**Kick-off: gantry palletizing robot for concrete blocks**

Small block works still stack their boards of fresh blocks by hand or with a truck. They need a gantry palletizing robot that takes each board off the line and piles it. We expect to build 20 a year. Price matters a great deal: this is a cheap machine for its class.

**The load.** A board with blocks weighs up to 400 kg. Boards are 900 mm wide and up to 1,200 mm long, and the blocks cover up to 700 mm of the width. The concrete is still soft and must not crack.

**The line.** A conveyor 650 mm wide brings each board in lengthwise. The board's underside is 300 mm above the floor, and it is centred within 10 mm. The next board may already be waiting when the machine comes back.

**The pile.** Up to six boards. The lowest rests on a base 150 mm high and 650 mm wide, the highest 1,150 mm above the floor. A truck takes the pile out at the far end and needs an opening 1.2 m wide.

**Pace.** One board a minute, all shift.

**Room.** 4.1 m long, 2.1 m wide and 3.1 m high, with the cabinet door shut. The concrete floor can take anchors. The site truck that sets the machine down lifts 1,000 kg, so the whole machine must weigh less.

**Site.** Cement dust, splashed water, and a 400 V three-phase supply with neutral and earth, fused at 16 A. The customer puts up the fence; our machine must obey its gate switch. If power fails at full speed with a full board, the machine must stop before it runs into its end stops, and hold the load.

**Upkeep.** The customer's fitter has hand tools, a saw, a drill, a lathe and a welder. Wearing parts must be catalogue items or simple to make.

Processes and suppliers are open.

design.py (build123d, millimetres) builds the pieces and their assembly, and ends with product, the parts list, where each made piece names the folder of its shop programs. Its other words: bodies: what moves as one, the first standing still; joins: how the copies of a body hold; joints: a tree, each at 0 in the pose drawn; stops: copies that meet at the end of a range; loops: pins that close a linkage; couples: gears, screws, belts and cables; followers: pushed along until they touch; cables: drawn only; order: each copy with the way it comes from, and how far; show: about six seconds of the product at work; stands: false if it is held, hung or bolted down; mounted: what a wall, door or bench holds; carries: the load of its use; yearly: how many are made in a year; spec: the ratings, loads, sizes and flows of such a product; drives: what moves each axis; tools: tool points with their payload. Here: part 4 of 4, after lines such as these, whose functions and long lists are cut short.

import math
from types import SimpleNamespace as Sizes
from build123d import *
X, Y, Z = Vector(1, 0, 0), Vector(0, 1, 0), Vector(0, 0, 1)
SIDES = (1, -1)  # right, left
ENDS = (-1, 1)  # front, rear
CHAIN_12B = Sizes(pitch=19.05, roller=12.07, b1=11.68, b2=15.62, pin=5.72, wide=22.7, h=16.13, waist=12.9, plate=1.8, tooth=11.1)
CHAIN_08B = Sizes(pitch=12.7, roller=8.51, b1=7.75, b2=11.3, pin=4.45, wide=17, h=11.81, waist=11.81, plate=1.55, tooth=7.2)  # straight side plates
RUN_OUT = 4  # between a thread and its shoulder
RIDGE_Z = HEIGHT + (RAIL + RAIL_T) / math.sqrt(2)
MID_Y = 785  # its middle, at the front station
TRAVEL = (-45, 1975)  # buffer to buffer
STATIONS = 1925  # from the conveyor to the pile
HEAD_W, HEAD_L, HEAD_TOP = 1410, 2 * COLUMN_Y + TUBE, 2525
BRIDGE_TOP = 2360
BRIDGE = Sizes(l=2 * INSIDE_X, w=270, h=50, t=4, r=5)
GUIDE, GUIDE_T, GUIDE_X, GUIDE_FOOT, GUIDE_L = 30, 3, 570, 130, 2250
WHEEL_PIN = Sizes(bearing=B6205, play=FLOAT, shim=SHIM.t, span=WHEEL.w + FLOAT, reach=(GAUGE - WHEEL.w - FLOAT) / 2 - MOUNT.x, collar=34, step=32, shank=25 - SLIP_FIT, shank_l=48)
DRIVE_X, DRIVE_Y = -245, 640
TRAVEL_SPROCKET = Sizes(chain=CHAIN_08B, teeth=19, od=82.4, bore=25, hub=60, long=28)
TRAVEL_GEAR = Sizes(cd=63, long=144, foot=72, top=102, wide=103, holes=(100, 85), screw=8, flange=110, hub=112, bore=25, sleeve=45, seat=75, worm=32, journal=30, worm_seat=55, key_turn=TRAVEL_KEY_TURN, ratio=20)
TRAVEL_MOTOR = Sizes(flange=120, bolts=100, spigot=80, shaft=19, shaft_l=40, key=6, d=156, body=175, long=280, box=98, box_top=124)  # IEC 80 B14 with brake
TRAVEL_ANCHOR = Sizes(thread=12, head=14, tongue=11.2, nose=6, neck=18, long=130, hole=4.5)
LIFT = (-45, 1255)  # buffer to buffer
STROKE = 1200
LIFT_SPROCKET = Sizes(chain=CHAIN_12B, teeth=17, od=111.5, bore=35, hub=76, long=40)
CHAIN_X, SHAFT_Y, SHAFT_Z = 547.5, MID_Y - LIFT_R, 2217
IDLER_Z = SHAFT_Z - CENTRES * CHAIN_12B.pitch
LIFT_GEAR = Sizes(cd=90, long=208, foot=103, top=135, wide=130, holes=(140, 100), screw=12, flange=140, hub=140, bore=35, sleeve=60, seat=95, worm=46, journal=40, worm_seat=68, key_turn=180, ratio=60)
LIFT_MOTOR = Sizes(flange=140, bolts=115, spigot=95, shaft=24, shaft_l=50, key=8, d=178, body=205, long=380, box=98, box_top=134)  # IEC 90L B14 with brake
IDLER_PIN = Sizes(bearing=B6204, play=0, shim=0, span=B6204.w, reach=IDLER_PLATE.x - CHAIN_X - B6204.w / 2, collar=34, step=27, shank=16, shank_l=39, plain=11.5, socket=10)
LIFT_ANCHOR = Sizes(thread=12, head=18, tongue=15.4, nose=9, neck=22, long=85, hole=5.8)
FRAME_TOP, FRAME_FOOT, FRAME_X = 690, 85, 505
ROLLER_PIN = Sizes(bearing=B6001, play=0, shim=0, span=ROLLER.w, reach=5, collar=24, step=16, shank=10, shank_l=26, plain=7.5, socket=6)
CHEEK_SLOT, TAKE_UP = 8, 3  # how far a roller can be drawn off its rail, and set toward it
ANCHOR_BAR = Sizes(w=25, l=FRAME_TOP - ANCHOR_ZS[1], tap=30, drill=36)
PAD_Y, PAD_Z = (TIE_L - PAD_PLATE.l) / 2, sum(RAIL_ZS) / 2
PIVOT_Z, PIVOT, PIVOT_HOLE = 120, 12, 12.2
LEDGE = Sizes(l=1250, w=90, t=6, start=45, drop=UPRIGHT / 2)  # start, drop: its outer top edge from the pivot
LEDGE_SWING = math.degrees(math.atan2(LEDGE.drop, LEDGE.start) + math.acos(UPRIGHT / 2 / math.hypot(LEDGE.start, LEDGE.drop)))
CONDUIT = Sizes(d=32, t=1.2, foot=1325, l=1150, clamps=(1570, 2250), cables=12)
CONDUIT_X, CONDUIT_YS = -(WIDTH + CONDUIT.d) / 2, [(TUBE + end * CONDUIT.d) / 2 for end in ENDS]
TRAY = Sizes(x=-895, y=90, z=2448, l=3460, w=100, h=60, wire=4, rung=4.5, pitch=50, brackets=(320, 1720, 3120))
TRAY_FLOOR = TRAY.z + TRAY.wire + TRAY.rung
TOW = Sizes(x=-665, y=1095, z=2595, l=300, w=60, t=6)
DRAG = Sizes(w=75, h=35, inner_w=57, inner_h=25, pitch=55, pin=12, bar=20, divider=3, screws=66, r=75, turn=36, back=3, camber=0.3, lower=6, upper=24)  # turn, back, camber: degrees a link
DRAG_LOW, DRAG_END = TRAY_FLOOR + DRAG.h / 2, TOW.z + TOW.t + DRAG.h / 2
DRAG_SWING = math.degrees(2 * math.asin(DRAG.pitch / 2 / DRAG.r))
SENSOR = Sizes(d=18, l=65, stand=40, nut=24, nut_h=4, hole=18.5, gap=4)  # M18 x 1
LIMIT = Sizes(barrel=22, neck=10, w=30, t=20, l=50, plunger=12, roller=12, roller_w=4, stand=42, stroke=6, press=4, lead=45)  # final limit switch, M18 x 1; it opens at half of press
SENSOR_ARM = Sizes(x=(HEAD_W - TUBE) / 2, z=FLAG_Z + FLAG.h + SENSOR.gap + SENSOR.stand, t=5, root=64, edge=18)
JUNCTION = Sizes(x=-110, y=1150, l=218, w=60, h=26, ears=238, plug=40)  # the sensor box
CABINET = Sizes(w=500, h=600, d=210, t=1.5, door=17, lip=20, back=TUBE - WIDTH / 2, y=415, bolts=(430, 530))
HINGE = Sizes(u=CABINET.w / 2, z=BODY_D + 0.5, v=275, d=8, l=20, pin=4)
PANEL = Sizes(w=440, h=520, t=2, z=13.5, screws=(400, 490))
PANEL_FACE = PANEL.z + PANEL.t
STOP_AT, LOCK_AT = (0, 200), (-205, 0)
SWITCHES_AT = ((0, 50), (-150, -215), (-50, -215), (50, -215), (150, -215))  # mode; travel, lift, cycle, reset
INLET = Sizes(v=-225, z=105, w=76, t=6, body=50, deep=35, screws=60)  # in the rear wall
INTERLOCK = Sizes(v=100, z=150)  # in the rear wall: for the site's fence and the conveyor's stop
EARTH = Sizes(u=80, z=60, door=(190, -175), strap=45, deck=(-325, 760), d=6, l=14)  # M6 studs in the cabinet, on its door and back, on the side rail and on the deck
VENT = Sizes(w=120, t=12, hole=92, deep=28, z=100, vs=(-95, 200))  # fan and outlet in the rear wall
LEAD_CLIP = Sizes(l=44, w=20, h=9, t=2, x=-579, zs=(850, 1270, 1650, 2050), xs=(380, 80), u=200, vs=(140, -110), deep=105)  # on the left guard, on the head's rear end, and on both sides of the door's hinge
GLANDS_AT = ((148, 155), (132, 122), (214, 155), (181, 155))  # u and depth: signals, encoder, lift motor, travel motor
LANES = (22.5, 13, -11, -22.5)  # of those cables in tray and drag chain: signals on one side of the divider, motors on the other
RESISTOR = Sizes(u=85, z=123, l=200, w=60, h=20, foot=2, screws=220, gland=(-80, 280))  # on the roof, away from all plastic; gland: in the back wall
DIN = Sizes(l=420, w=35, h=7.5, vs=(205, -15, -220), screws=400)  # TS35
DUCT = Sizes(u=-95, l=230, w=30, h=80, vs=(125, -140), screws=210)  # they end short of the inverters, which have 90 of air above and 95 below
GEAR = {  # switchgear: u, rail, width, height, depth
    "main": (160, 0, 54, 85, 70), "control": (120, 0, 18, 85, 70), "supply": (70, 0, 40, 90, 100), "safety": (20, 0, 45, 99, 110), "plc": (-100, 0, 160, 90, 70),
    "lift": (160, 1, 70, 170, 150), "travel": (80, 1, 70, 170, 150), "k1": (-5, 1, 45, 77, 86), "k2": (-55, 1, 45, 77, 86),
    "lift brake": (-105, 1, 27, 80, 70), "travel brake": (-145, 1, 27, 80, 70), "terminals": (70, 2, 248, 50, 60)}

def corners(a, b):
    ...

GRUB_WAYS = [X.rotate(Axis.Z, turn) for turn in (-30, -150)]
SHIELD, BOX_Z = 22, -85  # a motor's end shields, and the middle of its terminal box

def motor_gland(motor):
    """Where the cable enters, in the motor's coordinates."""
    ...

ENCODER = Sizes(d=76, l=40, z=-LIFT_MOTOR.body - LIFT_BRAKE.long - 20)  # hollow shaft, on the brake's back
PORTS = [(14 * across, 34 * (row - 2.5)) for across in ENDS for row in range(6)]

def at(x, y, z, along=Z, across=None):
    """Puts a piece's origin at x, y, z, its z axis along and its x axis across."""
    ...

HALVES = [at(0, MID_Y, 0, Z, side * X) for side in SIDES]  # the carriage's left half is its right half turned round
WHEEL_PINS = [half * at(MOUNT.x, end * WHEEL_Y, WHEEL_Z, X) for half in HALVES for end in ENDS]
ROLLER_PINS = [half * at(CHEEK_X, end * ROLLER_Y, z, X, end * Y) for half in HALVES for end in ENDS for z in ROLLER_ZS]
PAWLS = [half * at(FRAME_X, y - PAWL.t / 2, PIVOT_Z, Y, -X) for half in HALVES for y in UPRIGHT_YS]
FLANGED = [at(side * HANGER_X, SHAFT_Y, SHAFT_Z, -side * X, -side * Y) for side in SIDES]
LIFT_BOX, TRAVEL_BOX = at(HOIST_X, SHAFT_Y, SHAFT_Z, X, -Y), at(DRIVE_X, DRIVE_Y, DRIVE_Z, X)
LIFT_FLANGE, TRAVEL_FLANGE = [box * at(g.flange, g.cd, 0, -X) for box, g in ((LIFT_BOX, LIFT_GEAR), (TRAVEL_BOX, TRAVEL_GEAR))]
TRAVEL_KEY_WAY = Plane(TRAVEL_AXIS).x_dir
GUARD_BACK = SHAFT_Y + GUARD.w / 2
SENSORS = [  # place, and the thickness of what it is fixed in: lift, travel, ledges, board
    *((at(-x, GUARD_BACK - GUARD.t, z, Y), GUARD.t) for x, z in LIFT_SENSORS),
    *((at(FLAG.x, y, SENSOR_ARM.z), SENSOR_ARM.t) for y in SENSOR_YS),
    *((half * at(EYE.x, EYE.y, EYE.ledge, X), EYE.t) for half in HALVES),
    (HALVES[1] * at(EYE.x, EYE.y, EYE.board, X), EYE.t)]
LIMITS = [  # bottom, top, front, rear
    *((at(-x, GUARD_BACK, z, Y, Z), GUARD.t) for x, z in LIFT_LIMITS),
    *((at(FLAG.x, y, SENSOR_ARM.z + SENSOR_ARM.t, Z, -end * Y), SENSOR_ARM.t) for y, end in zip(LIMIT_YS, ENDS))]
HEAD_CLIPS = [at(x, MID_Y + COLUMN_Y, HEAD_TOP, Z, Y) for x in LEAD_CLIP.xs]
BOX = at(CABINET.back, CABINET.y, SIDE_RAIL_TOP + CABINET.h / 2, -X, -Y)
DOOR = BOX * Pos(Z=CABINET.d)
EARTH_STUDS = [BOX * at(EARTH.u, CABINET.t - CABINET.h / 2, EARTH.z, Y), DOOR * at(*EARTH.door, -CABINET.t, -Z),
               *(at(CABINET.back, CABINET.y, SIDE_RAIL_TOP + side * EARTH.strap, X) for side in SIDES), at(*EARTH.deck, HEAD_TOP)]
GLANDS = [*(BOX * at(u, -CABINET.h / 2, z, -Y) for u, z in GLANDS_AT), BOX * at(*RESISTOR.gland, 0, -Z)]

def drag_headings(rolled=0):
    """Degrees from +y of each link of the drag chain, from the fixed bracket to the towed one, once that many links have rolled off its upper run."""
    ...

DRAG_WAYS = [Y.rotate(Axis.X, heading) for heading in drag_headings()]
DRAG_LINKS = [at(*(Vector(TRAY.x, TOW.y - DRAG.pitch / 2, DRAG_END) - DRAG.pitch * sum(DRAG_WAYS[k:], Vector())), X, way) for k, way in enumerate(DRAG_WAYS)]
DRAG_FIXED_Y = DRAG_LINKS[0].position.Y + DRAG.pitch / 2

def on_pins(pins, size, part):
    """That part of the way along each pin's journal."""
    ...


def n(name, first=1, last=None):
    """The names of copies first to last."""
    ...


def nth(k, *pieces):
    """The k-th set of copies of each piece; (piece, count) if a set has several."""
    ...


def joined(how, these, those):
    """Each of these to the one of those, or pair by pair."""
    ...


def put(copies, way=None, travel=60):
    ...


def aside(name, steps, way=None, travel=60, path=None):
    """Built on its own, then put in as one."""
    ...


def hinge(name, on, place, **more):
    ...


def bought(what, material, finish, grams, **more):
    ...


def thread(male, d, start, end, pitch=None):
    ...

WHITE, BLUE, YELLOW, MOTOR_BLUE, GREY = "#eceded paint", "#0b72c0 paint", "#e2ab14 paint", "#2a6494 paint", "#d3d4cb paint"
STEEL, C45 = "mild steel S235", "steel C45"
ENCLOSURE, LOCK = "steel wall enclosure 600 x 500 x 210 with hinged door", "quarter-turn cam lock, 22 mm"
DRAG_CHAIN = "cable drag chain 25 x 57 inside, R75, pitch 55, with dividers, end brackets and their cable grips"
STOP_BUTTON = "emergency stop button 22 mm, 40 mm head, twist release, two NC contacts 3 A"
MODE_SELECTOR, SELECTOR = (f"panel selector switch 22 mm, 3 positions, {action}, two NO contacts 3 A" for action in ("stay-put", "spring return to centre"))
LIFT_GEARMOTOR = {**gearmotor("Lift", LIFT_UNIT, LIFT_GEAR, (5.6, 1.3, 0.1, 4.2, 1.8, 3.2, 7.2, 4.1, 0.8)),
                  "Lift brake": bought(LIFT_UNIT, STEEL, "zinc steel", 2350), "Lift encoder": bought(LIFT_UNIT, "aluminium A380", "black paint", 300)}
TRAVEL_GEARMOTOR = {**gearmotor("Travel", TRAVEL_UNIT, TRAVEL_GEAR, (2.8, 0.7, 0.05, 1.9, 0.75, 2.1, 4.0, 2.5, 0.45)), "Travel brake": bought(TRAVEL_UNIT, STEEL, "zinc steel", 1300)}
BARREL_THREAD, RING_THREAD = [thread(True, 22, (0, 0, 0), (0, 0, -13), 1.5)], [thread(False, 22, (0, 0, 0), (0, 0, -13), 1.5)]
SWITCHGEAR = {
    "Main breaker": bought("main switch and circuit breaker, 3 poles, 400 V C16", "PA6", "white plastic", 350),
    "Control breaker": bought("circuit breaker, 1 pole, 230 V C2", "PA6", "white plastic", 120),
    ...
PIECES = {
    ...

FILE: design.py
    "Cable tray": bought("wire-mesh cable tray 100 x 60, galvanised", STEEL, "zinc steel", 4400),
    "Drag chain link": bought(DRAG_CHAIN, "PA6", "black plastic", 45),
    "Drag chain bracket": bought(DRAG_CHAIN, "PA6", "black plastic", 55,
                                 threads=[thread(False, 5, *((DRAG.pitch / 2, end * DRAG.h / 2, side * DRAG.screws / 2) for end in ENDS)) for side in SIDES]),
    "Conduit saddle": bought("double saddle clip for two 32 mm conduits, galvanised", "steel DC01", "zinc steel", 50),
    "Conduit bush": bought("ribbed end grommet for 32 mm conduit, two cables", "LDPE", "light grey plastic", 8),
    "Cabinet": bought(ENCLOSURE, "steel DC01", GREY, 8700, threads=[thread(False, 6, (u, v, PANEL.z), (u, v, CABINET.t)) for u, v in corners(*PANEL.screws)]),
    "Cabinet door": bought(ENCLOSURE, "steel DC01", GREY, 3900),
    "Filter fan": bought("filter fan 92 mm, 24 V 5 W, 60 m3/h", "ABS", "light grey plastic", 220),
    "Outlet filter": bought("outlet filter grille 92 mm", "ABS", "light grey plastic", 110),
    "Earth stud": bought("earth weld stud M6 with ring lug, lock washer and nut", STEEL, "copper", 8),
    "Lead clip": bought("self-adhesive cable clamp, 40 wide", "PA6", "white plastic", 5),
    "DIN rail": bought("mounting rail TS35 x 7.5, 420 long", "steel DC01", "zinc steel", 150),
    "Wire duct": bought("slotted wiring duct 30 x 80, 230 long", "PVC", "grey plastic", 60),
    "Cable gland": bought("EMC cable gland M20 x 1.5, nickel-plated brass, with screen contact", "brass C360", "nickel", 40, threads=[thread(True, 20, (0, 0, 0), (0, 0, -9), 1.5)]),
    "Interlock socket": bought("panel socket M12, 8 poles, 30 V 2 A, M20 x 1.5 barrel", "brass C360", "nickel", 30, threads=[thread(True, 20, (0, 0, 0), (0, 0, -9), 1.5)]),
    "Gland nut": bought("gland locknut M20 x 1.5, brass, with earthing teeth", "brass C360", "nickel", 12, threads=[thread(False, 20, (0, 0, 0), (0, 0, 6), 1.5)]),
    "Lock body": bought(LOCK, "PA6-GF30", "black plastic", 10, threads=BARREL_THREAD),
    "Lock cam": bought(LOCK, "zinc", "black paint", 40),
    "Lock nut": bought("panel nut M22 x 1.5", STEEL, "zinc steel", 10, threads=[thread(False, 22, (0, 0, 0), (0, 0, 5), 1.5)]),
    "Emergency stop body": bought(STOP_BUTTON, "PA6", "yellow plastic", 16, threads=BARREL_THREAD),
    "Emergency stop head": bought(STOP_BUTTON, "PA6", "red plastic", 14),
    "Emergency stop contacts": bought(STOP_BUTTON, "PA6", "grey plastic", 32, threads=RING_THREAD),
    "Mode selector body": bought(MODE_SELECTOR, "PA6", "black plastic", 10, threads=BARREL_THREAD),
    "Mode selector handle": bought(MODE_SELECTOR, "PA6", "black plastic", 7),
    "Mode selector contacts": bought(MODE_SELECTOR, "PA6", "grey plastic", 32, threads=RING_THREAD),
    "Selector body": bought(SELECTOR, "PA6", "black plastic", 10, threads=BARREL_THREAD),
    "Selector handle": bought(SELECTOR, "PA6", "black plastic", 7),
    "Selector contacts": bought(SELECTOR, "PA6", "grey plastic", 32, threads=RING_THREAD)}
for name, d, start, end in (*((f"{use} pin", size.shank, size.plain, size.shank_l) for use, size in (("Roller", ROLLER_PIN), ("Idler", IDLER_PIN))),
                            ("Lift anchor", LIFT_ANCHOR.thread, LIFT_ANCHOR.neck + RUN_OUT, LIFT_ANCHOR.long), ("Travel anchor", TRAVEL_ANCHOR.thread, TRAVEL_ANCHOR.neck + RUN_OUT, TRAVEL_ANCHOR.long)):
    PIECES[name]["threads"] = [thread(True, d, -start * Z, -end * Z)]
PIECES["Anchor bar"]["threads"] = [thread(False, LIFT_ANCHOR.thread, ANCHOR_BAR.l * Z, (ANCHOR_BAR.l - ANCHOR_BAR.tap) * Z)]

FRAMES = ("right frame", "left frame")
LEDGES = ("right ledge", "left ledge")
PLUNGERS = ("bottom limit", "top limit", "front limit", "rear limit")
TWO, FOUR, EIGHT = range(1, 3), range(1, 5), range(1, 9)
LINKS = ["gantry", *(f"drag link {k}" for k in range(1, len(DRAG_LINKS) - 1)), "carriage"]  # the body of each part of the drag chain
TURNING = ("worm wheel", "worm", "rotor")

BODIES = {
    "gantry": n("Foot plate", 1, 6),
    "carriage": [*nth(1, ("Column", 4), ("Lower tie", 2), ("Upper tie", 2), ("Head end", 2), ("Head side", 2), ("Guide rail", 4), "Bridge", ("Gearbox spacer", 2), "Deck", "Drive plate",
                      ("Mount sole", 4), ("Mount block", 4), ("Mount shim", 4), ("Wheel mount", 4), ("Mount screw", 8), ("Keeper", 4), ("Keeper stud", 8), ("Keeper nut", 8), ("Bearing hanger", 2),
                      ("Idler sole", 2), ("Idler plate", 2), ("Buffer pad", 2), ("Buffer stud", 4), ("Buffer", 4), ("Lift stop", 4), ("Stop cap", 4), ("Lift buffer", 4), "Tow post", "Tow arm", "Sensor post", "Sensor arm", ("Sensor bracket", 2),
                      ("Wheel pin", 4), ("Pin screw", 4), ("Wheel bearing inner ring", 8), ("Support washer", 12), ("Wheel circlip", 4), "Housing riser", "Bearing housing", ("Housing screw", 2),
                      "Torque arm", ("Travel gearbox screw", 4), "Arm bush", "Arm bush sleeve", "Arm lug", "Arm screw", "Arm nut", ("Shaft bearing outer ring", 2), "Housing cover", ("Cover screw", 2),
                      "Chain shoe", ("Shoe screw", 2), "Wear strip", ("Strip screw", 2), ("Gearbox shim", 4), ("Lift gearbox washer", 4), ("Lift gearbox screw", 4), ("Flanged bearing", 2), ("Bearing screw", 8),
                      ("Idler pin", 2), ("Idler inner ring", 2), ("Idler circlip", 2), ("Idler nut", 2), ("Idler jack screw", 2), ("Lift chain", 2), "Chain guard", "Sensor guard", ("Guard stud", 8), ("Guard nut", 8),
                      ("Proximity sensor", 4), ("Ledge sensor", 2), "Board sensor", ("Limit switch", 4), ("Sensor nut", 11), "Sensor box", ("Box screw", 2), ("Tow screw", 2),
                      ("Drive plate screw", 4), ("Drive plate nut", 4), ("Lead clip", 4)), *n("Lead clip", 9, 10), "Drag chain bracket-2", "Earth stud-5",
                 *nth(1, *(name for name in LIFT_GEARMOTOR | TRAVEL_GEARMOTOR if not name.endswith(TURNING)))],
    **{f"wheel {k}": nth(k, "Wheel", ("Wheel bearing outer ring", 2)) for k in FOUR},
    "travel shaft": nth(1, "Travel shaft", "Travel sprocket", "Travel worm wheel", "Travel gearbox key", "Travel sprocket key", "Set screw", ("Shaft bearing inner ring", 2)),
    "travel rotor": nth(1, "Travel rotor", "Travel worm"),
    **{name: n("Limit plunger", k) for k, name in zip(FOUR, PLUNGERS)},
    "lift shaft": [*nth(1, "Lift shaft", ("Lift sprocket", 2), "Lift worm wheel", "Lift gearbox key", ("Lift sprocket key", 2), ("Flanged bearing inner ring", 2), ("Grub screw", 4)), *n("Set screw", 2, 3)],
    "lift rotor": nth(1, "Lift rotor", "Lift worm"),
    **{f"idler {k}": n("Idler sprocket", k) for k in TWO},
    **{FRAMES[k - 1]: nth(k, ("Upright", 4), ("Heel block", 4), ("Frame rail", 4), ("Anchor angle", 2), ("Pad plate", 2), ("Pad screw", 8), ("Roller box", 4), ("Roller cheek", 4),
                          ("Roller pin", 4), ("Roller nut", 4), ("Roller bearing inner ring", 8), ("Roller circlip", 4), ("Pawl pin", 4), ("Pawl circlip", 4), ("Roller jack screw", 4),
                          ("Pad strap", 4), "Striker", "Anchor bar", "Lift anchor", "Jam nut") for k in TWO},
    **{link: n("Drag chain link", k) for k, link in enumerate(LINKS[1:-1], 1)},
    **{f"roller {k}": nth(k, "Guide roller", ("Roller bearing outer ring", 2)) for k in EIGHT},
    **{LEDGES[k - 1]: nth(k, "Ledge", ("Pawl", 4), ("Pawl bush", 4)) for k in TWO},
    "door": [*nth(1, "Cabinet door", "Lock body", "Lock nut", "Emergency stop body", "Emergency stop contacts", "Mode selector body", "Mode selector contacts", ("Selector body", 4), ("Selector contacts", 4)),
             "Earth stud-2", *n("Lead clip", 5, 6)],
    "lock": n("Lock cam"),
    "stop button": n("Emergency stop head"),
    **{f"selector {k}": [handle] for k, handle in enumerate(nth(1, "Mode selector handle", ("Selector handle", 4)), 1)}}
BODIES["left frame"] += nth(1, "Lift flag", "Lift cam")

ALL_POSTS = n("Post", 1, 6)
JOINS = [  # MIG fillets, and flare welds where a wall meets a tube's round corner; rails are stitched on last, clamped parallel within 0.5 by gauge bars; studs are welded by gun
    *joined("weld", n("Foot plate", 1, 6), ALL_POSTS),
    *joined("weld", n("Top beam", 1, 2) * 3, ALL_POSTS),
    *joined("weld", ALL_POSTS[2:], n("Side rail", 1, 2) * 2),
    *joined("weld", [*n("Top beam", 1, 2), *ALL_POSTS[4:], "Front upstand-1"], n("End beam", 1)),
    *joined("weld", [*n("Top beam", 1, 2), *ALL_POSTS[:2], "Rear upstand-1"], n("End beam", 2)),
    *joined("weld", nth(1, "End beam", "Front upstand"), n("Upstand brace")),
    *joined("weld", n("Saddle stud", 1, 4), ALL_POSTS[-1:]),
    *joined("weld", n("Running rail", 1, 2), n("Top beam", 1, 2)),
    *joined("weld", n("Keeper rail", 1, 2), n("Top beam", 1, 2)),
    *joined("weld", n("Flag seat", 1, 2), n("Top beam", 1)),
    *joined("weld", n("Tray bracket", 1, 3), n("Top beam", 2)),
    *joined("weld", n("Cabinet stay", 1, 2), n("Side rail", 2)),
    *joined("weld", n("Guide rail", 1, 4), n("Column", 1, 4)),
    *joined("weld", ["Column-1", "Column-4", "Deck-1", *n("Head side", 1, 2), *n("Buffer stud", 1, 2)], n("Head end", 1)),
    *joined("weld", ["Column-2", "Column-3", "Deck-1", *n("Head side", 1, 2), *n("Buffer pad", 1, 2)], n("Head end", 2)),
    *joined("weld", n("Buffer stud", 3, 4), n("Buffer pad", 1, 2)),
    *joined("weld", n("Lift stop", 1, 4), [tie for k in TWO for tie in nth(k, "Lower tie", "Upper tie")]),
    *joined("weld", n("Stop cap", 1, 4), n("Lift stop", 1, 4)),
    *joined("weld", n("Gearbox spacer", 1, 2), n("Bridge")),
    *joined("weld", ["Head side-2", "Tow arm-1"], n("Tow post")),
    *joined("weld", ["Head side-1", "Sensor arm-1"], n("Sensor post")),
    *joined("weld", ["Anchor bar-2", "Lift cam-1"], n("Lift flag")),
    ["Arm lug-1", "Drive plate-1", "weld"], ["Arm bush-1", "Torque arm-1", "press"],
    *joined("weld", n("Mount block", 1, 4), n("Mount sole", 1, 4)),
    *joined("weld", n("Mount sole", 1, 4), [f"Head end-{k}" for k in (1, 2, 2, 1)]),
    *joined("weld", n("Earth stud", 1, 5), ["Cabinet-1", "Cabinet door-1", "Cabinet-1", "Side rail-2", "Deck-1"]),
    *joined("glue", n("Lead clip", 1, 10), n("Sensor guard") * 4 + n("Cabinet door") * 2 + n("Cabinet") * 2 + n("Head end", 2) * 2),
    *joined("snap", nth(1, "Filter fan", "Outlet filter"), n("Cabinet")),
    *joined("weld", n("Roller cheek", 1, 8), n("Roller box", 1, 8)),
    *joined("weld", n("Striker", 1, 2), ["Frame rail-1", "Frame rail-7"]),
    *joined("linked", n("Travel anchor", 1, 2), n("Travel chain")),  # the pin of a connecting link goes through each anchor's eye
    *joined("press", n("Shaft bearing inner ring", 1, 2), n("Travel shaft")),
    *joined("press", n("Clinch nut", 1, 10), n("Mounting plate")),
    *joined("press", n("Pawl bush", 1, 8), n("Pawl", 1, 8)),
    *joined("press", n("Conduit bush", 1, 4), n("Conduit", 1, 2) * 2),
    *([saddle, conduit, "clamp"] for saddle in n("Conduit saddle", 1, 2) for conduit in n("Conduit", 1, 2)),
    *joined("snap", nth(1, "Main breaker", "Control breaker", "Power supply", "Safety relay", "PLC"), n("DIN rail", 1)),
    *joined("snap", nth(1, "Lift inverter", "Travel inverter", ("Contactor", 2), ("Brake relay", 2)), n("DIN rail", 2)),
    ["Terminal row-1", "DIN rail-3", "snap"]]
for k in TWO:
    uprights = nth(k, ("Upright", 4))
    JOINS += joined("weld", nth(k, ("Column", 2), "Idler sole", "Sensor bracket"), n("Lower tie", k)) + joined("weld", n("Idler plate", k), n("Idler sole", k))
    JOINS += joined("weld", [*nth(k, ("Column", 2), "Bearing hanger"), "Bridge-1"], n("Upper tie", k))
    JOINS += joined("weld", nth(k, ("Mount sole", 2), ("Keeper stud", 4)), n("Head side", k)) + joined("weld", nth(k, ("Pawl", 4)), n("Ledge", k))
    JOINS += joined("weld", nth(k, ("Anchor angle", 2)), n("Anchor bar", k)) + joined("weld", nth(k, ("Heel block", 4)), uprights)
    JOINS += joined("weld", nth(k, ("Guard stud", 4)), n("Upper tie", k) * 2 + n("Lower tie", k) * 2)
    for j, outer, inner in ((2 * k - 1, uprights[0], uprights[1]), (2 * k, uprights[3], uprights[2])):
        JOINS += joined("weld", nth(j, ("Frame rail", 2), ("Roller box", 2)), [outer]) + [[strap, rail, "weld"] for strap in nth(j, ("Pad strap", 2)) for rail in nth(j, ("Frame rail", 2))]
        JOINS += joined("weld", nth(j, ("Frame rail", 2)) + nth(k, ("Anchor angle", 2)), [inner])
for use, wheel_name, count in (("Wheel", "Wheel", FOUR), ("Roller", "Guide roller", EIGHT)):
    for k in count:
        JOINS += joined("press", nth(k, (f"{use} bearing outer ring", 2)), n(wheel_name, k))


def drag_turns(rolled=0):
    headings = drag_headings(rolled)
    return {link: b - a for link, a, b in zip(LINKS[1:-1], headings, headings[1:])}


JOINTS = [
    {"name": "travel", "type": "slide", "on": "gantry", "moves": "carriage", "at": (0, MID_Y, RIDGE_Z), "axis": Y, "range": TRAVEL},
    *({"name": name, "type": "slide", "on": "carriage", "moves": frame, "at": (side * GUIDE_X, MID_Y, PAD_Z), "axis": Z, "range": LIFT} for name, frame, side in zip(("lift", "left lift"), FRAMES, SIDES)),
    hinge("travel shaft", "carriage", TRAVEL_BOX), hinge("travel rotor", "carriage", TRAVEL_FLANGE),
    hinge("lift shaft", "carriage", LIFT_BOX), hinge("lift rotor", "carriage", LIFT_FLANGE),
    *({"name": name, "type": "slide", "on": "carriage", "moves": name, "at": place.position, "axis": Plane(place).z_dir, "range": (0, LIMIT.stroke)} for name, (place, _) in zip(PLUNGERS, LIMITS)),
    *(hinge(f"idler {k}", "carriage", at(side * CHAIN_X, SHAFT_Y, IDLER_Z, X)) for k, side in zip(TWO, SIDES)),
    *(hinge(f"wheel {k}", "carriage", place) for k, place in zip(FOUR, on_pins(WHEEL_PINS, WHEEL_PIN, 0.5))),
    *(hinge(f"roller {k}", FRAMES[k > 4], place) for k, place in zip(EIGHT, on_pins(ROLLER_PINS, ROLLER_PIN, 0.5))),
    *(hinge(name, frame, place, range=(0, LEDGE_SWING), holds_by="load") for name, frame, place in zip(LEDGES, FRAMES, PAWLS[::4])),
    *(hinge(link, on, place, range=((0 if on == "gantry" else -DRAG.back) - turn, DRAG_SWING - turn), limp=True)  # the first link lies on the tray
      for (link, turn), on, place in zip(drag_turns().items(), LINKS, DRAG_LINKS[1:])),
    hinge("door", "gantry", BOX * at(HINGE.u, HINGE.v, HINGE.z, Y), range=(0, 120), after={"lock": 90}, holds_by="hand"),
    hinge("lock", "door", DOOR * Pos(*LOCK_AT), range=(0, 90)),
    {"name": "stop button", "type": "slide", "on": "door", "moves": "stop button", "at": (DOOR * Pos(*STOP_AT)).position, "axis": X, "range": (0, 5)},
    *(hinge(f"selector {k}", "door", DOOR * Pos(u, v), range=(-45, 45)) for k, (u, v) in enumerate(SWITCHES_AT, 1))]

TRAVEL_LEAD, LIFT_LEAD = TRAVEL_SPROCKET.teeth * CHAIN_08B.pitch, LIFT_SPROCKET.teeth * CHAIN_12B.pitch  # mm a turn
COUPLES = [
    {"follows": "travel shaft", "drive": "travel", "ratio": 360 / TRAVEL_LEAD, "between": ["Travel sprocket-1", "Travel chain-1"]},
    {"follows": "travel rotor", "drive": "travel shaft", "ratio": TRAVEL_GEAR.ratio, "between": ["Travel worm-1", "Travel worm wheel-1"], "unit": True},
    {"follows": "lift shaft", "drive": "lift", "ratio": 360 / LIFT_LEAD, "between": ["Lift sprocket-1", "Anchor bar-1"], "belt": "Lift chain-1"},
    {"follows": "left lift", "drive": "lift shaft", "ratio": LIFT_LEAD / 360, "between": ["Anchor bar-2", "Lift sprocket-2"], "belt": "Lift chain-2"},
    {"follows": "lift rotor", "drive": "lift shaft", "ratio": LIFT_GEAR.ratio, "between": ["Lift worm-1", "Lift worm wheel-1"], "unit": True},
    *({"follows": f"idler {k}", "drive": "lift shaft", "between": nth(k, "Idler sprocket", "Lift sprocket"), "belt": f"Lift chain-{k}"} for k in TWO),
    *({"follows": f"wheel {k}", "drive": "travel", "between": [f"Wheel-{k}", f"Running rail-{(k + 1) // 2}"], "friction": True} for k in FOUR),
    *({"follows": f"roller {k}", "drive": "left lift" if k > 4 else "lift", "between": [f"Guide roller-{k}", f"Guide rail-{(k + 1) // 2}"], "friction": True} for k in EIGHT)]

FOLLOWERS = [{"joint": name, "between": [f"Limit plunger-{k}", cam], "toward": -1} for k, name, cam in zip(FOUR, PLUNGERS, n("Lift cam") * 2 + n("Station flag", 1, 2))]

STOPS = [
    {"joint": "travel", "at": TRAVEL[0], "between": ["Buffer-1", "End beam-1"]}, {"joint": "travel", "at": TRAVEL[1], "between": ["Buffer-3", "End beam-2"]},
    *({"joint": name, "at": end, "between": [f"Striker-{k}", buffer]} for k, name in zip(TWO, ("lift", "left lift")) for buffer, end in zip(nth(k, ("Lift buffer", 2)), LIFT)),
    *({"joint": name, "at": 0, "between": nth(4 * k, "Pawl", "Heel block")} for k, name in zip(TWO, LEDGES)),
    *({"joint": name, "at": LEDGE_SWING, "between": [f"Ledge-{k}", f"Upright-{4 * k}"]} for k, name in zip(TWO, LEDGES))]


# ---- Order of assembly
# Cut pieces up to 300 long are tumbled; longer ones have their open edges dressed 0.3 with a flap disc before painting
# Each weldment is painted between its last weld and its first screw. The screws of both drives, the flag and pad screws, the lift buffers and all set screws get thread locker
# The lift shaft's two bearings are screwed fast first; the gearbox is then shimmed as it lies on the shaft. The wheel mounts are shimmed until all four wheels bear
# The gantry is bolted to the floor through its six foot plates. The site supplies the 24 M12 anchors, and a fence with an interlock round the open chains and shear points

def bearing(use, k):
    return nth(k, f"{use} bearing inner ring", f"{use} bearing outer ring")


def wheel_steps(use, name, k, out, washers=()):
    """A bearing into each face, the wheel onto its pin, then the washers and the circlip."""
    return [*aside(f"{use.lower()} with bearings {k}", [put(n(name, k)), put(bearing(use, 2 * k - 1), -out), put(bearing(use, 2 * k), out)], out),
            *(put([washer], out) for washer in washers), put(n(f"{use} circlip", k), out)]


def wheel_unit(k, out):
    """Mount, pin and wheel are put together on the bench."""
    locating = nth(k + 1, ("Support washer", 4)) if k in TWO else []
    return aside(f"wheel unit {k}", [put(n("Wheel mount", k)), put(n("Wheel pin", k), out), put(n("Pin screw", k), Z), *(put([washer], out) for washer in locating[:2]),
                                     *wheel_steps("Wheel", "Wheel", k, out, locating[2:] + n("Support washer", k))], Z, 100)


def carriage_side(k, out):
    return [put(n("Lower tie", k)), put(nth(k, "Idler sole", "Sensor bracket"), Z), put(n("Idler plate", k), Z), put(nth(k, ("Column", 2)), out, 150), put(n("Upper tie", k), out, 150),
            put(n("Bearing hanger", k), -Z), *(step for j in (2 * k - 1, 2 * k) for step in aside(f"lift stop {j}", [put(n("Lift stop", j)), put(n("Stop cap", j), Z if j % 2 else -Z)], out, 100)),
            put(nth(k, ("Guide rail", 2)), out, 150), put(nth(k, ("Guard stud", 4)), out)]


def load_frame_steps(k, out):
    ahead = Z.cross(out)
    uprights, pins, clips = (nth(k, (name, 4)) for name in ("Upright", "Pawl pin", "Pawl circlip"))
    steps = [put(uprights[1:2]), put(nth(k, ("Anchor angle", 2)), ahead), put(uprights[2:3], ahead), put(nth(k, ("Frame rail", 4)), out), put(uprights[::3], out),
             put(nth(k, ("Pad strap", 4), "Striker"), out), put(nth(k, ("Roller box", 4)), out), put(nth(k, ("Roller cheek", 4)), out), put(n("Anchor bar", k), out), put(nth(k, ("Heel block", 4)), -Z),
             *([put(n("Lift flag"), Y), put(n("Lift cam"), out)] if "Lift flag-1" in BODIES[FRAMES[k - 1]] else []),
             put(nth(k, ("Pad plate", 2)), -out), put(nth(k, ("Pad screw", 8)), -out),
             *aside(LEDGES[k - 1], [put(n("Ledge", k)), put(nth(k, ("Pawl", 4)), -Z), put(nth(k, ("Pawl bush", 4)), ahead, 30)], -out, 80),
             put(pins[:2], -ahead, 70), put(pins[2:], ahead, 70), put(clips[:2], ahead, 20), put(clips[2:], -ahead, 20)]
    steps += aside(f"lift anchor {k}", [put(n("Lift anchor", k)), put(n("Jam nut", k), -Z)], Z)
    steps = aside(FRAMES[k - 1], steps, path=[-150 * out, -1600 * Y])
    for j, end in zip(range(4 * k - 3, 4 * k + 1), (-1, -1, 1, 1)):
        steps += aside(f"roller on its pin {j}", [put(n("Roller pin", j)), *wheel_steps("Roller", "Guide roller", j, out)], path=[end * CHEEK_SLOT * ahead, 120 * out])
    return [*steps, *(put(nth(j, ("Roller jack screw", 2)), end * ahead, 30) for j, end in zip((2 * k - 1, 2 * k), ENDS)), put(nth(k, ("Roller nut", 4)), -out, 80),
            *aside(f"idler on its pin {k}", [put(n("Idler pin", k)), put(nth(k, "Idler sprocket", "Idler inner ring"), -out), put(n("Idler circlip", k), -out)], -out, 100)]


GANTRY_STEPS = [
    put(n("Foot plate", 1, 6)), put(ALL_POSTS, Z), put(n("Side rail", 1), X, 150), put(n("Side rail", 2), -X, 150), put(n("Top beam", 1, 2), Z, 150),
    put(n("End beam", 1, 2), Z, 150), put(n("Flag seat", 1, 2), Z), put(nth(1, ("Running rail", 2), "Front upstand", ("Keeper rail", 2)), Z, 100), put(n("Rear upstand"), -Y),
    put(n("Upstand brace"), Y), put(nth(1, ("Tray bracket", 3), ("Saddle stud", 4)), -X), put([*n("Cabinet stay", 1, 2), "Earth stud-4"], X)]

LIFT_DRIVE_STEPS = [
    put(n("Lift shaft")), put(n("Lift gearbox key"), Y), put(nth(1, *LIFT_GEARMOTOR), -X, 800), put(n("Lift sprocket key", 1, 2), Y),
    put(n("Lift sprocket", 1), X, 150), put(n("Lift sprocket", 2), -X, 150), put(n("Set screw", 2, 3), Y),
    *(put(nth(k, "Flanged bearing", "Flanged bearing inner ring"), side * X) for k, side in zip(TWO, SIDES)),
    *(put(n("Grub screw", k), way, 20) for k, way in enumerate(((place * Pos(way)).position - place.position for place in FLANGED for way in GRUB_WAYS), 1))]

TRAVEL_DRIVE_STEPS = [
    put(n("Bearing housing")), *aside("travel shaft", [put(n("Travel shaft")), put(bearing("Shaft", 1), -X, 180), put(bearing("Shaft", 2), X, 80)], X, 300),
    put(n("Housing cover"), X), put(n("Cover screw", 1, 2), X), put(n("Chain shoe"), X), put(n("Shoe screw", 1, 2), X), put(n("Wear strip"), X), put(n("Strip screw", 1, 2), Z),
    put(nth(1, "Travel gearbox key", "Travel sprocket key"), TRAVEL_KEY_WAY), put(n("Travel sprocket"), X), put(n("Set screw"), TRAVEL_KEY_WAY),
    put(n("Housing riser"), -Z), *aside("drive plate", [put(n("Drive plate")), put(n("Arm lug"), Z)], -Z), put(n("Housing screw", 1, 2), -Z, 70),
    *aside("travel gearmotor", [put(n("Torque arm")), put(nth(1, "Arm bush", "Arm bush sleeve"), X), put(nth(1, *TRAVEL_GEARMOTOR), -X), put(n("Travel gearbox screw", 1, 4), X)], -X, 150),
    put(n("Arm screw"), X), put(n("Arm nut"), -X)]

CARRIAGE_STEPS = [
    *carriage_side(1, X), put(n("Bridge"), -X), *aside("left side", carriage_side(2, -X), -X), put(n("Gearbox spacer", 1, 2), -Z),
    put(n("Head end", 1, 2), Z), put(n("Head side", 1, 2), Z, 150), put(n("Deck"), Z, 100), put([*n("Mount sole", 1, 4), "Earth stud-5"], Z), put(nth(1, ("Mount block", 4), "Tow post", "Sensor post"), Z),
    put(nth(1, "Sensor arm", "Tow arm"), Z), put(n("Keeper stud", 1, 8), -Z), put(n("Buffer pad", 1, 2), Y), put(n("Buffer stud", 1, 2), -Y), put(n("Buffer stud", 3, 4), Y),
    put(n("Buffer", 1, 2), -Y), put(n("Buffer", 3, 4), Y), put(n("Lift buffer", 1, 4)[::2], Z), put(n("Lift buffer", 1, 4)[1::2], -Z),
    put(n("Mount shim", 1, 4), Z, 100), *(step for k in FOUR for step in wheel_unit(k, X if k in TWO else -X)), put(n("Mount screw", 1, 8), Z, 100),
    *aside("lift drive", LIFT_DRIVE_STEPS, path=[-800 * Z, 200 * Y, 1400 * X]), put(n("Bearing screw", 1, 4), -X, 150), put(n("Bearing screw", 5, 8), X, 150),
    *({"put": nth(k, ("Gearbox shim", 2)), "path": [250 * end * X, -800 * Z, -1600 * Y]} for k, end in zip(TWO, ENDS)),
    {"put": n("Lift gearbox washer", 1, 4), "path": [20 * Z, 300 * X, 400 * Z]},
    put(n("Lift gearbox screw", 1, 4), Z, 250), *aside("travel drive", TRAVEL_DRIVE_STEPS, Z, 150),
    put(n("Drive plate screw", 1, 4), Z), {"put": n("Drive plate nut", 1, 4), "path": [-80 * Z, 450 * X, 400 * Z]}, put(["Sensor box-1", *n("Lead clip", 9, 10)], Z), put(n("Box screw", 1, 2), Z),
    put(n("Ledge sensor", 1), -X), put(n("Sensor nut", 5), X), put(["Ledge sensor-2", "Board sensor-1"], X), put(n("Sensor nut", 6, 7), -X),
    put(n("Proximity sensor", 3, 4), -Z), put(n("Sensor nut", 3, 4), Z), *(put(nth(k, "Limit switch", "Limit plunger"), Z) for k in (3, 4)), put(n("Sensor nut", 10, 11), -Z)]
for k, side in zip(TWO, SIDES):
    *frame_steps, idler_group, idler_step = load_frame_steps(k, side * X)
    CARRIAGE_STEPS += [idler_group, idler_step, put(n("Idler jack screw", k), Z), put(n("Idler nut", k), side * X), *frame_steps, {"put": n("Lift chain", k), "in_place": "threaded"}]
CARRIAGE_STEPS += [
    put(n("Chain guard"), X, 150),
    *aside("left guard", [put(n("Sensor guard")), put(n("Proximity sensor", 1, 2), -Y), put(nth(1, ("Sensor nut", 2), ("Lead clip", 4)), Y),
                          *(put(nth(k, "Limit switch", "Limit plunger"), Y) for k in TWO), put(n("Sensor nut", 8, 9), -Y)], path=[-15 * X, 7 * Y, -150 * X]),
    put(n("Guard nut", 1, 4), X), put(n("Guard nut", 5, 8), -X)]

PANEL_STEPS = [put(n("Mounting plate")), put(n("Clinch nut", 1, 10), X), put(nth(1, ("DIN rail", 3), ("Wire duct", 2)), -X), put(n("Rail screw", 1, 10), -X, 100), put([*nth(1, *SWITCHGEAR), "Contactor-2", "Brake relay-2"], -X, 100)]
DOOR_STEPS = [
    put(n("Cabinet door")), put(["Earth stud-2", *n("Lead clip", 5, 6)], X),
    put(n("Lock body"), -X), put(n("Lock nut"), X), put(n("Lock cam"), X), put(nth(1, "Emergency stop body", "Emergency stop head"), -X),
    put(nth(1, "Mode selector body", "Mode selector handle"), -X), *(put(nth(k, "Selector body", "Selector handle"), -X) for k in FOUR),
    put(nth(1, "Emergency stop contacts", "Mode selector contacts", ("Selector contacts", 4)), X)]

ORDER = [*GANTRY_STEPS, put(nth(1, "Cable tray", ("Station flag", 2)), Z), put(nth(1, ("Tray clip", 3), ("Flag washer", 4)), Z), put(n("Flag screw", 1, 4), Z), put(n("Tray screw", 1, 3), -Z),
         *aside("carriage", CARRIAGE_STEPS, Z, 2700), put(n("Keeper", 1, 4), -Z, 30), put(n("Keeper nut", 1, 8), -Z, 30)]
for k, end in zip(TWO, ENDS):
    ORDER += [*aside(f"travel anchor {k}", [put(n("Travel anchor", k)), put(n("Anchor nut", 2 * k - 1), end * Y, 100)], -end * Y, 100), put(n("Anchor nut", 2 * k), end * Y, 100)]

ORDER += [
    {"put": n("Travel chain"), "in_place": "threaded"},
    put(n("Drag chain bracket", 1, 2), Z, 100), put(n("Drag chain foot"), -Z), put(nth(1, ("Foot screw", 2), ("Tow screw", 2)), -Z, 30),
    *({"put": BODIES[link], "in_place": "opened"} for link in LINKS[1:-1]),  # the chain comes snapped together, and is laid in as one
    put(n("Conduit", 1), -X), put(n("Conduit", 2), -X), put(n("Conduit saddle", 1, 2), -X), put(n("Saddle nut", 1, 4), -X),
    *(put(n("Conduit bush", k), Z if k > 2 else -Z) for k in FOUR),
    put(n("Cabinet"), -X, 150), put(n("Cabinet screw", 1, 4), -X, 220), put(n("Cable gland", 1, 4), -Z), put(nth(1, ("Gland nut", 4), "Earth stud"), Z),
    put(n("Earth stud", 3), X), put(n("Lead clip", 7, 8), Y), put(n("Interlock socket"), Y), put(n("Gland nut", 6), -Y),
    put(n("Cable gland", 5), X, 30), {"put": n("Gland nut", 5), "path": [-30 * X, -60 * Z, -220 * X]}, put(n("Braking resistor"), Z), put(n("Resistor screw", 1, 2), Z), put(n("Resistor nut", 1, 2), -Z),
    *aside("panel", PANEL_STEPS, -X, 220), put(n("Plate screw", 1, 4), -X, 220),
    put(nth(1, "Supply inlet", "Filter fan", "Outlet filter"), Y), put(n("Inlet screw", 1, 4), Y), put(n("Inlet nut", 1, 4), -Y), *aside("door", DOOR_STEPS, path=[22 * Z, -15 * Y, -100 * X])]


# Rails
#   400 V 3~ 16 A: supply inlet, main breaker, contactors K1 and K2 in series, both inverters; 2.5 mm2; 5.1 A rated, 7.7 A peak
#   230 V 2 A: main breaker, control breaker, power supply, and back to the inlet's neutral; 1.5 mm2
#   24 V 5 A: power supply, then safety relay and contactor coils 0.5 A, PLC 0.4 A, brakes 2.3 A, sensors and encoder 0.3 A, fan 0.2 A; 0.75 mm2
#   Earth: inlet, terminal row, studs on cabinet and door, a strap to the gantry; a core of each motor cable, and a strap from the travel motor to the carriage
# Loads
#   Lift motor 3.5 A, 5.3 A peak: lift inverter 4.3 A, 6.4 A peak; screened lift cable 4G1.5 + 2 x 0.75. Its fan sits on its rotor.
#     The inverter's torque tells the PLC that a board is taken up or set down; it trips at 320 N m on the shaft, and when the frames land on something.
#   Travel motor 1.6 A, 2.4 A peak: travel inverter 2.6 A; screened travel cable 4G1.5 + 2 x 0.75. Its fan sits on its rotor.
#   Lift brake 24 V 1.3 A, travel brake 24 V 1 A: a brake relay each, set by the PLC; the pair in the motor's cable
#   Lift encoder: the PLC's counter; screened encoder cable 4 x 2 x 0.25
#   Two lift, two travel and two ledge sensors, board sensor: PLC inputs; M12 leads to the sensor box, then the screened signal cable 12 x 0.5
#     The inductive ones are NC, so a dead one reads as a flag and slows its axis. The PLC times each run, and after a stop between the flags it creeps to one.
#   Four limit switches: M12 leads to the sensor box, where they are linked in series; two cores of the signal cable
#   Filter fan: the power supply; a pair of wires
#   Braking resistor: the lift inverter's chopper; its own lead through the back wall
#   Selectors: PLC inputs; door loom. The mode selector stays put; travel, lift, cycle and reset spring back, so a jog or a bridged limit lasts only while held.
# Stop circuit
#   Emergency stop and interlock socket, two channels, and the resistor's thermal switch in one of them: safety relay. It has the PLC ramp both drives down, and drops K1 and K2 0.5 s later.
#   The limit switches lie in the lead to K1's coil, and drop it at once, without the PLC. To drive off one, the reset selector is held to its other side, which bridges them.
#   The NO contacts of K1 and K2, in series, feed both brake relays and the safe-torque-off inputs of both inverters.
#   Reset: from the reset selector through the NC mirror contacts of K2 and K1 to the safety relay, which so does not arm if a contactor has welded.
# Both motor cables share the front conduit and one side of tray and drag chain, the two signal cables the others. The glands earth the screens all round.

def run(body, radius, *corners, place=Pos()):
    """A cable's way on one body: straight from corner to corner, and round each at that radius."""
    points = [(place * Pos(*corner)).position for corner in corners]
    ways = [(b - a).normalized() for a, b in zip(points, points[1:])]
    through = [[body, points[0], ways[0]]]
    for point, before, after in zip(points[1:], ways, ways[1:]):
        setback = radius * math.tan(math.radians(before.get_angle(after)) / 2)
        through += [[body, point - setback * before, before], [body, point + setback * after, after]]
    return [*through, [body, points[-1], ways[-1]]]


def cable(d, colour, *runs):
    return {"d": d, "finish": f"{colour} plastic", "through": [point for points in runs for point in points]}


def trailing_cable(k, d, colour, sag, *onward):
    """From the terminal row through the k-th gland, a drip loop, a conduit, the tray and the drag chain, and onward over the carriage."""
    (u, deep), gland = GLANDS_AT[k], GLANDS[k].position
    lane, riser, floor = LANES[k], CONDUIT_YS[k < 2] + CONDUIT.cables / 2 * (-1) ** k, TRAY_FLOOR + d / 2
    x, head, turn = TRAY.x + lane, CONDUIT.foot + CONDUIT.l + 42 + 3 * k, TOW.y - 95 + lane
    loop = [(gland.X, gland.Y, sag), (CONDUIT_X, riser, sag)] if k == 0 else [(gland.X, gland.Y, 1270), (-825, 320, 1200), (-825, 405, sag + 65), (-850, 375, sag), (-885, 285, sag), (CONDUIT_X, riser, 1270)]
    return cable(
        d, colour, run("gantry", 40, (u - 20, DIN.vs[2] - 17, PANEL_FACE + DIN.h + 46), (u, DIN.vs[2] - 17, deep), (u, 15 - CABINET.h / 2, deep), place=BOX),
        run("gantry", 36, gland, *loop, (CONDUIT_X, riser, head), (x, 150, head), (x, 270, floor), (x, DRAG_FIXED_Y - 170, floor), (x, DRAG_FIXED_Y - 60, DRAG_LOW), (x, DRAG_FIXED_Y - 30, DRAG_LOW)),
        [[link, (place * Pos(DRAG.pitch / 2, 0, lane)).position, way] for link, place, way in zip(LINKS, DRAG_LINKS, DRAG_WAYS)],
        run("carriage", 40, (x, TOW.y - 30, DRAG_END), (x, turn, DRAG_END), (TOW.x, turn, DRAG_END), *onward))


TAILS = [*(place * Pos(Z=SENSOR.l - SENSOR.stand) for place, _ in SENSORS), *(place * at(LIMIT.w / 2, 0, LIMIT.lead, X) for place, _ in LIMITS)]


def sensor_lead(k, port, *via, colour="black"):
    """From the tail of the k-th sensor or switch to its plug on the sensor box."""
    plug = Vector(JUNCTION.x, JUNCTION.y, HEAD_TOP + JUNCTION.h + JUNCTION.plug) + Vector(PORTS[port])
    return cable(5, colour, run("carriage", 18, TAILS[k].position, (TAILS[k] * Pos(Z=28)).position, *via, plug + 32 * Z, plug))


def up_the_guard(k, port):
    """A lead through the clips on the left guard, and over the carriage's head."""
    x, y, start = LEAD_CLIP.x + 6 * (port - 2), GUARD_BACK + LEAD_CLIP.h / 2, TAILS[k].position
    return sensor_lead(k, port, (start.X, y + 45, start.Z + 80), (x, y, start.Z + 190), (x, y, SHAFT_Z - 100), (x + 70, y + 20, BRIDGE_TOP - 80), (x + 70, JUNCTION.y + PORTS[port][1], HEAD_TOP + 75))


def up_the_rail(half, lane):
    """The corners of a lead from a sensor bracket round the column's foot and up inside its guide rail."""
    x, y, foot, top = GUIDE_X + lane, HEAD_L / 2 + 7, GUIDE_FOOT - 30 + lane, GUIDE_FOOT + GUIDE_L + 24 + lane
    return [(half * Pos(*corner)).position for corner in ((645, 455, 195 + lane), (645, 635, 150 + lane), (620, 635, foot), (x, y, foot), (x, y, top), (522 - lane, y + 6, top))]


def over_the_head(port):
    """The corners of a lead from the right through the clips on the head's rear end."""
    first, last = (clip.position + Vector(0, 6 * (port - 8), LEAD_CLIP.h / 2) for clip in HEAD_CLIPS)
    return first + 40 * X, last - (6 * port - 6) * X, (-6 * port + 30, JUNCTION.y + PORTS[port][1], HEAD_TOP + 85)


def wire(colour, level, start, end, via=None, d=3):
    """From the top (1) or bottom (-1) face of one unit, at u, along a duct to the face of another."""
    (u0, v0), (u1, v1) = [(u, DIN.vs[GEAR[name][1]] + face * GEAR[name][3] / 2) for name, face, u in (start, end)]
    way = [(u0, v0), (u1, v1)] if via is None else [(u0, v0), (u0, via), (u1, via), (u1, v1)]
    return cable(d, colour, run("gantry", 11, *((u, v, level) for u, v in way), place=BOX))


def door_wire(colour, on_door, in_cabinet=()):
    """What crosses the hinge is sleeved, and gripped by a clip on each side."""
    return cable(5 if in_cabinet else 3, colour, *(run(body, 18, *way, place=BOX) for body, way in (("door", on_door), ("gantry", in_cabinet)) if way))


LIFT_GLAND, TRAVEL_GLAND = (LIFT_FLANGE * Pos(motor_gland(LIFT_MOTOR))).position, (TRAVEL_FLANGE * Pos(motor_gland(TRAVEL_MOTOR))).position
ENCODER_PLUG = (LIFT_FLANGE * Pos(0, -ENCODER.d / 2, ENCODER.z)).position
TERMINAL_BOX = (TRAVEL_FLANGE * Pos(0, DRIVE_X - EARTH.deck[0], BOX_Z + TRAVEL_MOTOR.box / 2)).position  # the travel motor's outer earth screw
UPPER, LOWER = DUCT.vs
ROW_FOOT = DIN.vs[2] - GEAR["terminals"][3] / 2
HINGE_WALL = CABINET.w / 2 - CABINET.t - LEAD_CLIP.h / 2
LOOM, CLIPPED = CABINET.d - 35, CABINET.d - CABINET.t - LEAD_CLIP.h / 2  # the depths at which the door's wires run
CABLES = [
    trailing_cable(0, 10, "white", 1285, (-400, 990, HEAD_TOP + JUNCTION.h / 2), (JUNCTION.x, 990, HEAD_TOP + JUNCTION.h / 2), (JUNCTION.x, JUNCTION.y - JUNCTION.l / 2, HEAD_TOP + JUNCTION.h / 2)),
    trailing_cable(1, 7, "black", 1085, (-460, 985, 2560), (-460, 940, BRIDGE_TOP + 5), (50, 940, BRIDGE_TOP + 5), (50, 900, BRIDGE_TOP - BRIDGE.h - 8), (50, 680, BRIDGE_TOP - BRIDGE.h - 8),
                   (50, 660, ENCODER_PLUG.Z), ENCODER_PLUG + 85 * X, ENCODER_PLUG),
    trailing_cable(2, 10, "black", 1075, (-440, 930, 2560), (-440, 830, BRIDGE_TOP + 6), (-200, 610, BRIDGE_TOP + 6), (LIFT_GLAND.X, LIFT_GLAND.Y, BRIDGE_TOP + 4), LIFT_GLAND),
    trailing_cable(3, 10, "black", 1065, (-520, 900, 2545), (TRAVEL_GLAND.X, TRAVEL_GLAND.Y, 2540), TRAVEL_GLAND),
    *(up_the_guard(k, port) for port, k in enumerate((8, 7, 0, 1))),
    *(sensor_lead(k, port, *up_the_rail(HALVES[1], e), (e - 525, 215, 2325), (e - 526, 540, 2340), (e - 520, 600, 2385), (e - 470, JUNCTION.y + PORTS[port][1] - 10, 2385),
                  (e - 470, JUNCTION.y + PORTS[port][1], HEAD_TOP + 75), colour="white") for k, port, e in ((5, 4, -3), (6, 5, 3))),
    *(sensor_lead(k, port, (SENSOR_ARM.x, TAILS[k].position.Y, SENSOR_ARM.z + 20), (480 + 6 * port, 1260, HEAD_TOP + 12), *over_the_head(port)) for port, k in enumerate((9, 2, 3, 10), 6)),
    sensor_lead(4, 10, *up_the_rail(HALVES[0], 0), (500, 1392, HEAD_TOP + 16), *over_the_head(10)),
    *(cable(d, colour, run("gantry", 18, (RESISTOR.u - RESISTOR.l / 2, 310, RESISTOR.z - e), (RESISTOR.gland[0] + e, 310, RESISTOR.z - e), (RESISTOR.gland[0] + e, 322, -50),
                           (RESISTOR.gland[0] + e, RESISTOR.gland[1], -50), (RESISTOR.gland[0] + e, RESISTOR.gland[1], z), *((u, v, z) for u, v in way), place=BOX))
      for d, colour, e, z, way in ((6, "black", 1.8, 34, ((205, 280), (205, 130), (185, 100), (185, 70))), (3, "yellow", -3, 44, ((5, 280), (5, 254.5))))),
    cable(6, "grey", run("gantry", 20, (INLET.deep - CABINET.w / 2, INLET.v, INLET.z), (-190, INLET.v, INLET.z), (-190, 275, INLET.z), (160, 275, 60), (160, 247.5, 60), place=BOX)),
    cable(3, "green", run("gantry", 11, (INLET.deep - CABINET.w / 2, INLET.v - 15, INLET.z), (-150, INLET.v - 15, INLET.z), (-110, ROW_FOOT - 25, 60), (-50, ROW_FOOT - 25, 60), (-50, ROW_FOOT, 60), place=BOX)),
    cable(3, "green", run("gantry", 11, (EARTH.u, ROW_FOOT, EARTH.z), (EARTH.u, CABINET.t + EARTH.l - CABINET.h / 2, EARTH.z), place=BOX)),
    cable(4, "green", run("gantry", 14, *((stud * Pos(Z=EARTH.l + out)).position for stud, outs in zip(EARTH_STUDS[2:4], ((0, 20), (20, 0))) for out in outs))),
    cable(4, "green", run("carriage", 14, TERMINAL_BOX, TERMINAL_BOX + (EARTH.deck[1] - TERMINAL_BOX.Y) * Y, (*EARTH.deck, HEAD_TOP + EARTH.l))),
    cable(3, "light blue", run("gantry", 11, (INLET.deep - CABINET.w / 2, INLET.v, 90), (-195, INLET.v, 90), (-195, -180, 112), (-195, 270, 112), (60, 270, 80), (60, 250, 80), place=BOX)),
    cable(5, "yellow", run("gantry", 16, (9 - CABINET.w / 2, INTERLOCK.v, INTERLOCK.z), (30, INTERLOCK.v, 110), (30, 155.5, 110), place=BOX)),
    wire("blue", 66, ("safety", -1, 30), ("plc", -1, -40), UPPER),
    wire("black", 66, ("main", -1, 160), ("k1", 1, 0), UPPER), wire("black", 60, ("k1", -1, -5), ("k2", -1, -55), -75),
    wire("black", 62, ("k2", 1, -50), ("lift", 1, 170), UPPER), wire("black", 58, ("k2", 1, -60), ("travel", 1, 90), UPPER),
    wire("black", 60, ("lift", -1, 150), ("terminals", 1, 150)), wire("black", 60, ("travel", -1, 90), ("terminals", 1, 90)),
    wire("red", 54, ("main", -1, 150), ("control", -1, 120), UPPER), wire("red", 50, ("control", 1, 120), ("supply", 1, 70), 264),
    wire("blue", 54, ("supply", -1, 80), ("safety", -1, 40), UPPER), wire("blue", 50, ("supply", -1, 60), ("plc", -1, -30), UPPER),
    # the coils: K1's by way of the limit switches
    wire("yellow", 56, ("safety", -1, 30), ("terminals", 1, 30)), wire("yellow", 50, ("terminals", 1, 10), ("k1", -1, 10)), wire("yellow", 82, ("safety", -1, 20), ("k2", 1, -70), UPPER),
    # reset and feedback
    wire("yellow", 50, ("terminals", 1, -50), ("k2", -1, -50)), wire("yellow", 74, ("k2", 1, -40), ("k1", 1, -15), 45), wire("yellow", 82, ("k1", 1, 10), ("safety", -1, 10)),
    # 24 V through both contactors to the brake relays and safe-torque-off inputs
    wire("blue", 44, ("supply", -1, 70), ("k1", 1, 10), UPPER), wire("blue", 74, ("k1", -1, -15), ("k2", -1, -40), -75),
    *(wire("blue", 40, ("k2", 1, -70), (name, 1, u), UPPER) for name, u in (("lift brake", -100), ("travel brake", -140), ("travel", 75), ("lift", 155))),
    *(wire("blue", 60, ("plc", -1, u), (name, 1, u)) for name, u in (("lift brake", -110), ("travel brake", -150))),
    wire("blue", 54, ("lift brake", -1, -100), ("terminals", 1, 160), LOWER), wire("blue", 58, ("travel brake", -1, -140), ("terminals", 1, 100), LOWER),
    wire("blue", 70, ("plc", -1, -60), ("travel", 1, 60), UPPER), wire("blue", 74, ("plc", -1, -70), ("lift", 1, 140), UPPER),
    *(wire("white", level, ("terminals", 1, u), ("plc", -1, -170), LOWER) for level, u in ((50, 190), (46, 120), (42, 40))),
    *(cable(3, colour, run("gantry", 11, (VENT.deep - CABINET.w / 2, VENT.vs[0], z), (-200, VENT.vs[0], z), (-200, 265, z), (80, 265, z), (80, 250, z), place=BOX)) for colour, z in (("blue", 99), ("white", 105))),
    *(door_wire("yellow", [(15, STOP_AT[1] + e, LOOM), (LEAD_CLIP.u + e, STOP_AT[1] + e, CLIPPED), (LEAD_CLIP.u + e, 110, CLIPPED)],
                [(u, v, LEAD_CLIP.deep + e) for u, v in ((HINGE_WALL, 110), (HINGE_WALL, 282), (20 - e, 282), (20 - e, 254.5))]) for e in (-5, 5)),
    *(door_wire("blue", [(e, SWITCHES_AT[0][1] - 17, LOOM + 18), (e, e - 150, LOOM), (50 + 2 * e, e - 150, LOOM), (50 + 2 * e, SWITCHES_AT[3][1] + 20, LOOM)]) for e in (-5, 5)),
    *(door_wire("blue", [(u0 + 15, v + e, LOOM), (u1 - 15, v + e, LOOM)]) for (u0, v), (u1, _) in zip(SWITCHES_AT[1:], SWITCHES_AT[2:]) for e in (-5, 5)),
    *(door_wire("blue", [(165, SWITCHES_AT[4][1] - e, LOOM), (205 + e, SWITCHES_AT[4][1] - e, CLIPPED), (205 + e, -80, CLIPPED)],
                [(HINGE_WALL, -80, LEAD_CLIP.deep + e), (HINGE_WALL, -150, LEAD_CLIP.deep + e), (228 + e, ROW_FOOT - 28 - e, 50), (40 - e, ROW_FOOT - 28 - e, 50), (40 - e, ROW_FOOT, 50)]) for e in (-5, 5)),
    door_wire("green", [(EARTH.door[0], EARTH.door[1] + 5, CLIPPED), (EARTH.door[0], -80, CLIPPED)], [(HINGE_WALL, -80, LEAD_CLIP.deep - 14), (HINGE_WALL, -150, LEAD_CLIP.deep - 14), (240, ROW_FOOT - 40, 40), (-20, ROW_FOOT - 40, 40), (-20, ROW_FOOT, 40)])]


def travel_to(rolled):
    """The carriage's place, and the drag chain's lie, once that many links have rolled into the tray."""
    travel = DRAG.pitch * sum(math.cos(math.radians(a)) - way.Y for a, way in zip(drag_headings(rolled), DRAG_WAYS))
    drawn, turns = drag_turns(), drag_turns(rolled)
    return {"move": {"travel": travel, **{link: turns[link] - drawn[link] for link in LINKS[1:-2]}}, "seconds": 0.05, "steady": True}


ROLLS = [k / 2 for k in range(STATIONS // DRAG.pitch + 1)]
SHOW = [
    {"move": {"lift": STROKE}, "seconds": 1.5}, *map(travel_to, ROLLS[1:]), {"move": {"lift": 900}, "seconds": 0.7}, *map(travel_to, ROLLS[-2::-1]), {"move": {"lift": 0}, "seconds": 1.2}]

PAYLOAD = 400  # kg: a board of fresh blocks
product = {
    "name": "Gantry palletizing robot",
    "yearly": 20,
    "pieces": PIECES,
    "bodies": BODIES,
    "joins": JOINS,
    "joints": JOINTS,
    "stops": STOPS,
    "couples": COUPLES,
    "followers": FOLLOWERS,
    "loops": [{"between": LINKS[-2:], "at": DRAG_LINKS[-1].position, "axis": X}],
    "drives": [
        # 3.75 N m x 20 x 0.8 = 60 N m on a pitch radius of 38.6; 70 rpm x 241 mm. The ramp asks 350 N of it for 830 kg, the brake 2,100 N.
        {"joint": "travel", "by": ["Travel stator-1", "Travel rotor-1"], "rated": 1550, "peak": 2300, "speed": 280, "brake": True},
        # 10.1 N m x 60 x 0.63 = 380 N m, of which the gearbox is rated for 320, on a pitch radius of 51.8; 23.7 rpm x 324 mm.
        # Frames and payload ask 242 N m: 12.2 of the motor's peak of 15 N m to break away, and 4 of the brake's 16.
        {"joint": "lift", "by": ["Lift stator-1", "Lift rotor-1"], "rated": 6100, "peak": 9000, "speed": 128, "brake": True}],
    "tools": [{"on": f"Ledge-{k}", "at": (side * (FRAME_X - LEDGE.start - LEDGE.w / 2), MID_Y, PIVOT_Z - LEDGE.drop), "payload_kg": PAYLOAD / 2} for k, side in zip(TWO, SIDES)],
    "carries": [{"on": n("Ledge", 1, 2), "newtons": round(PAYLOAD * 9.81)}],
    "cables": CABLES,
    "order": ORDER,
    "show": SHOW,
    "stands": False,
    "mounted": n("Foot plate", 1, 6),
    "spec": {"grams": 670000, "volts": 400}}
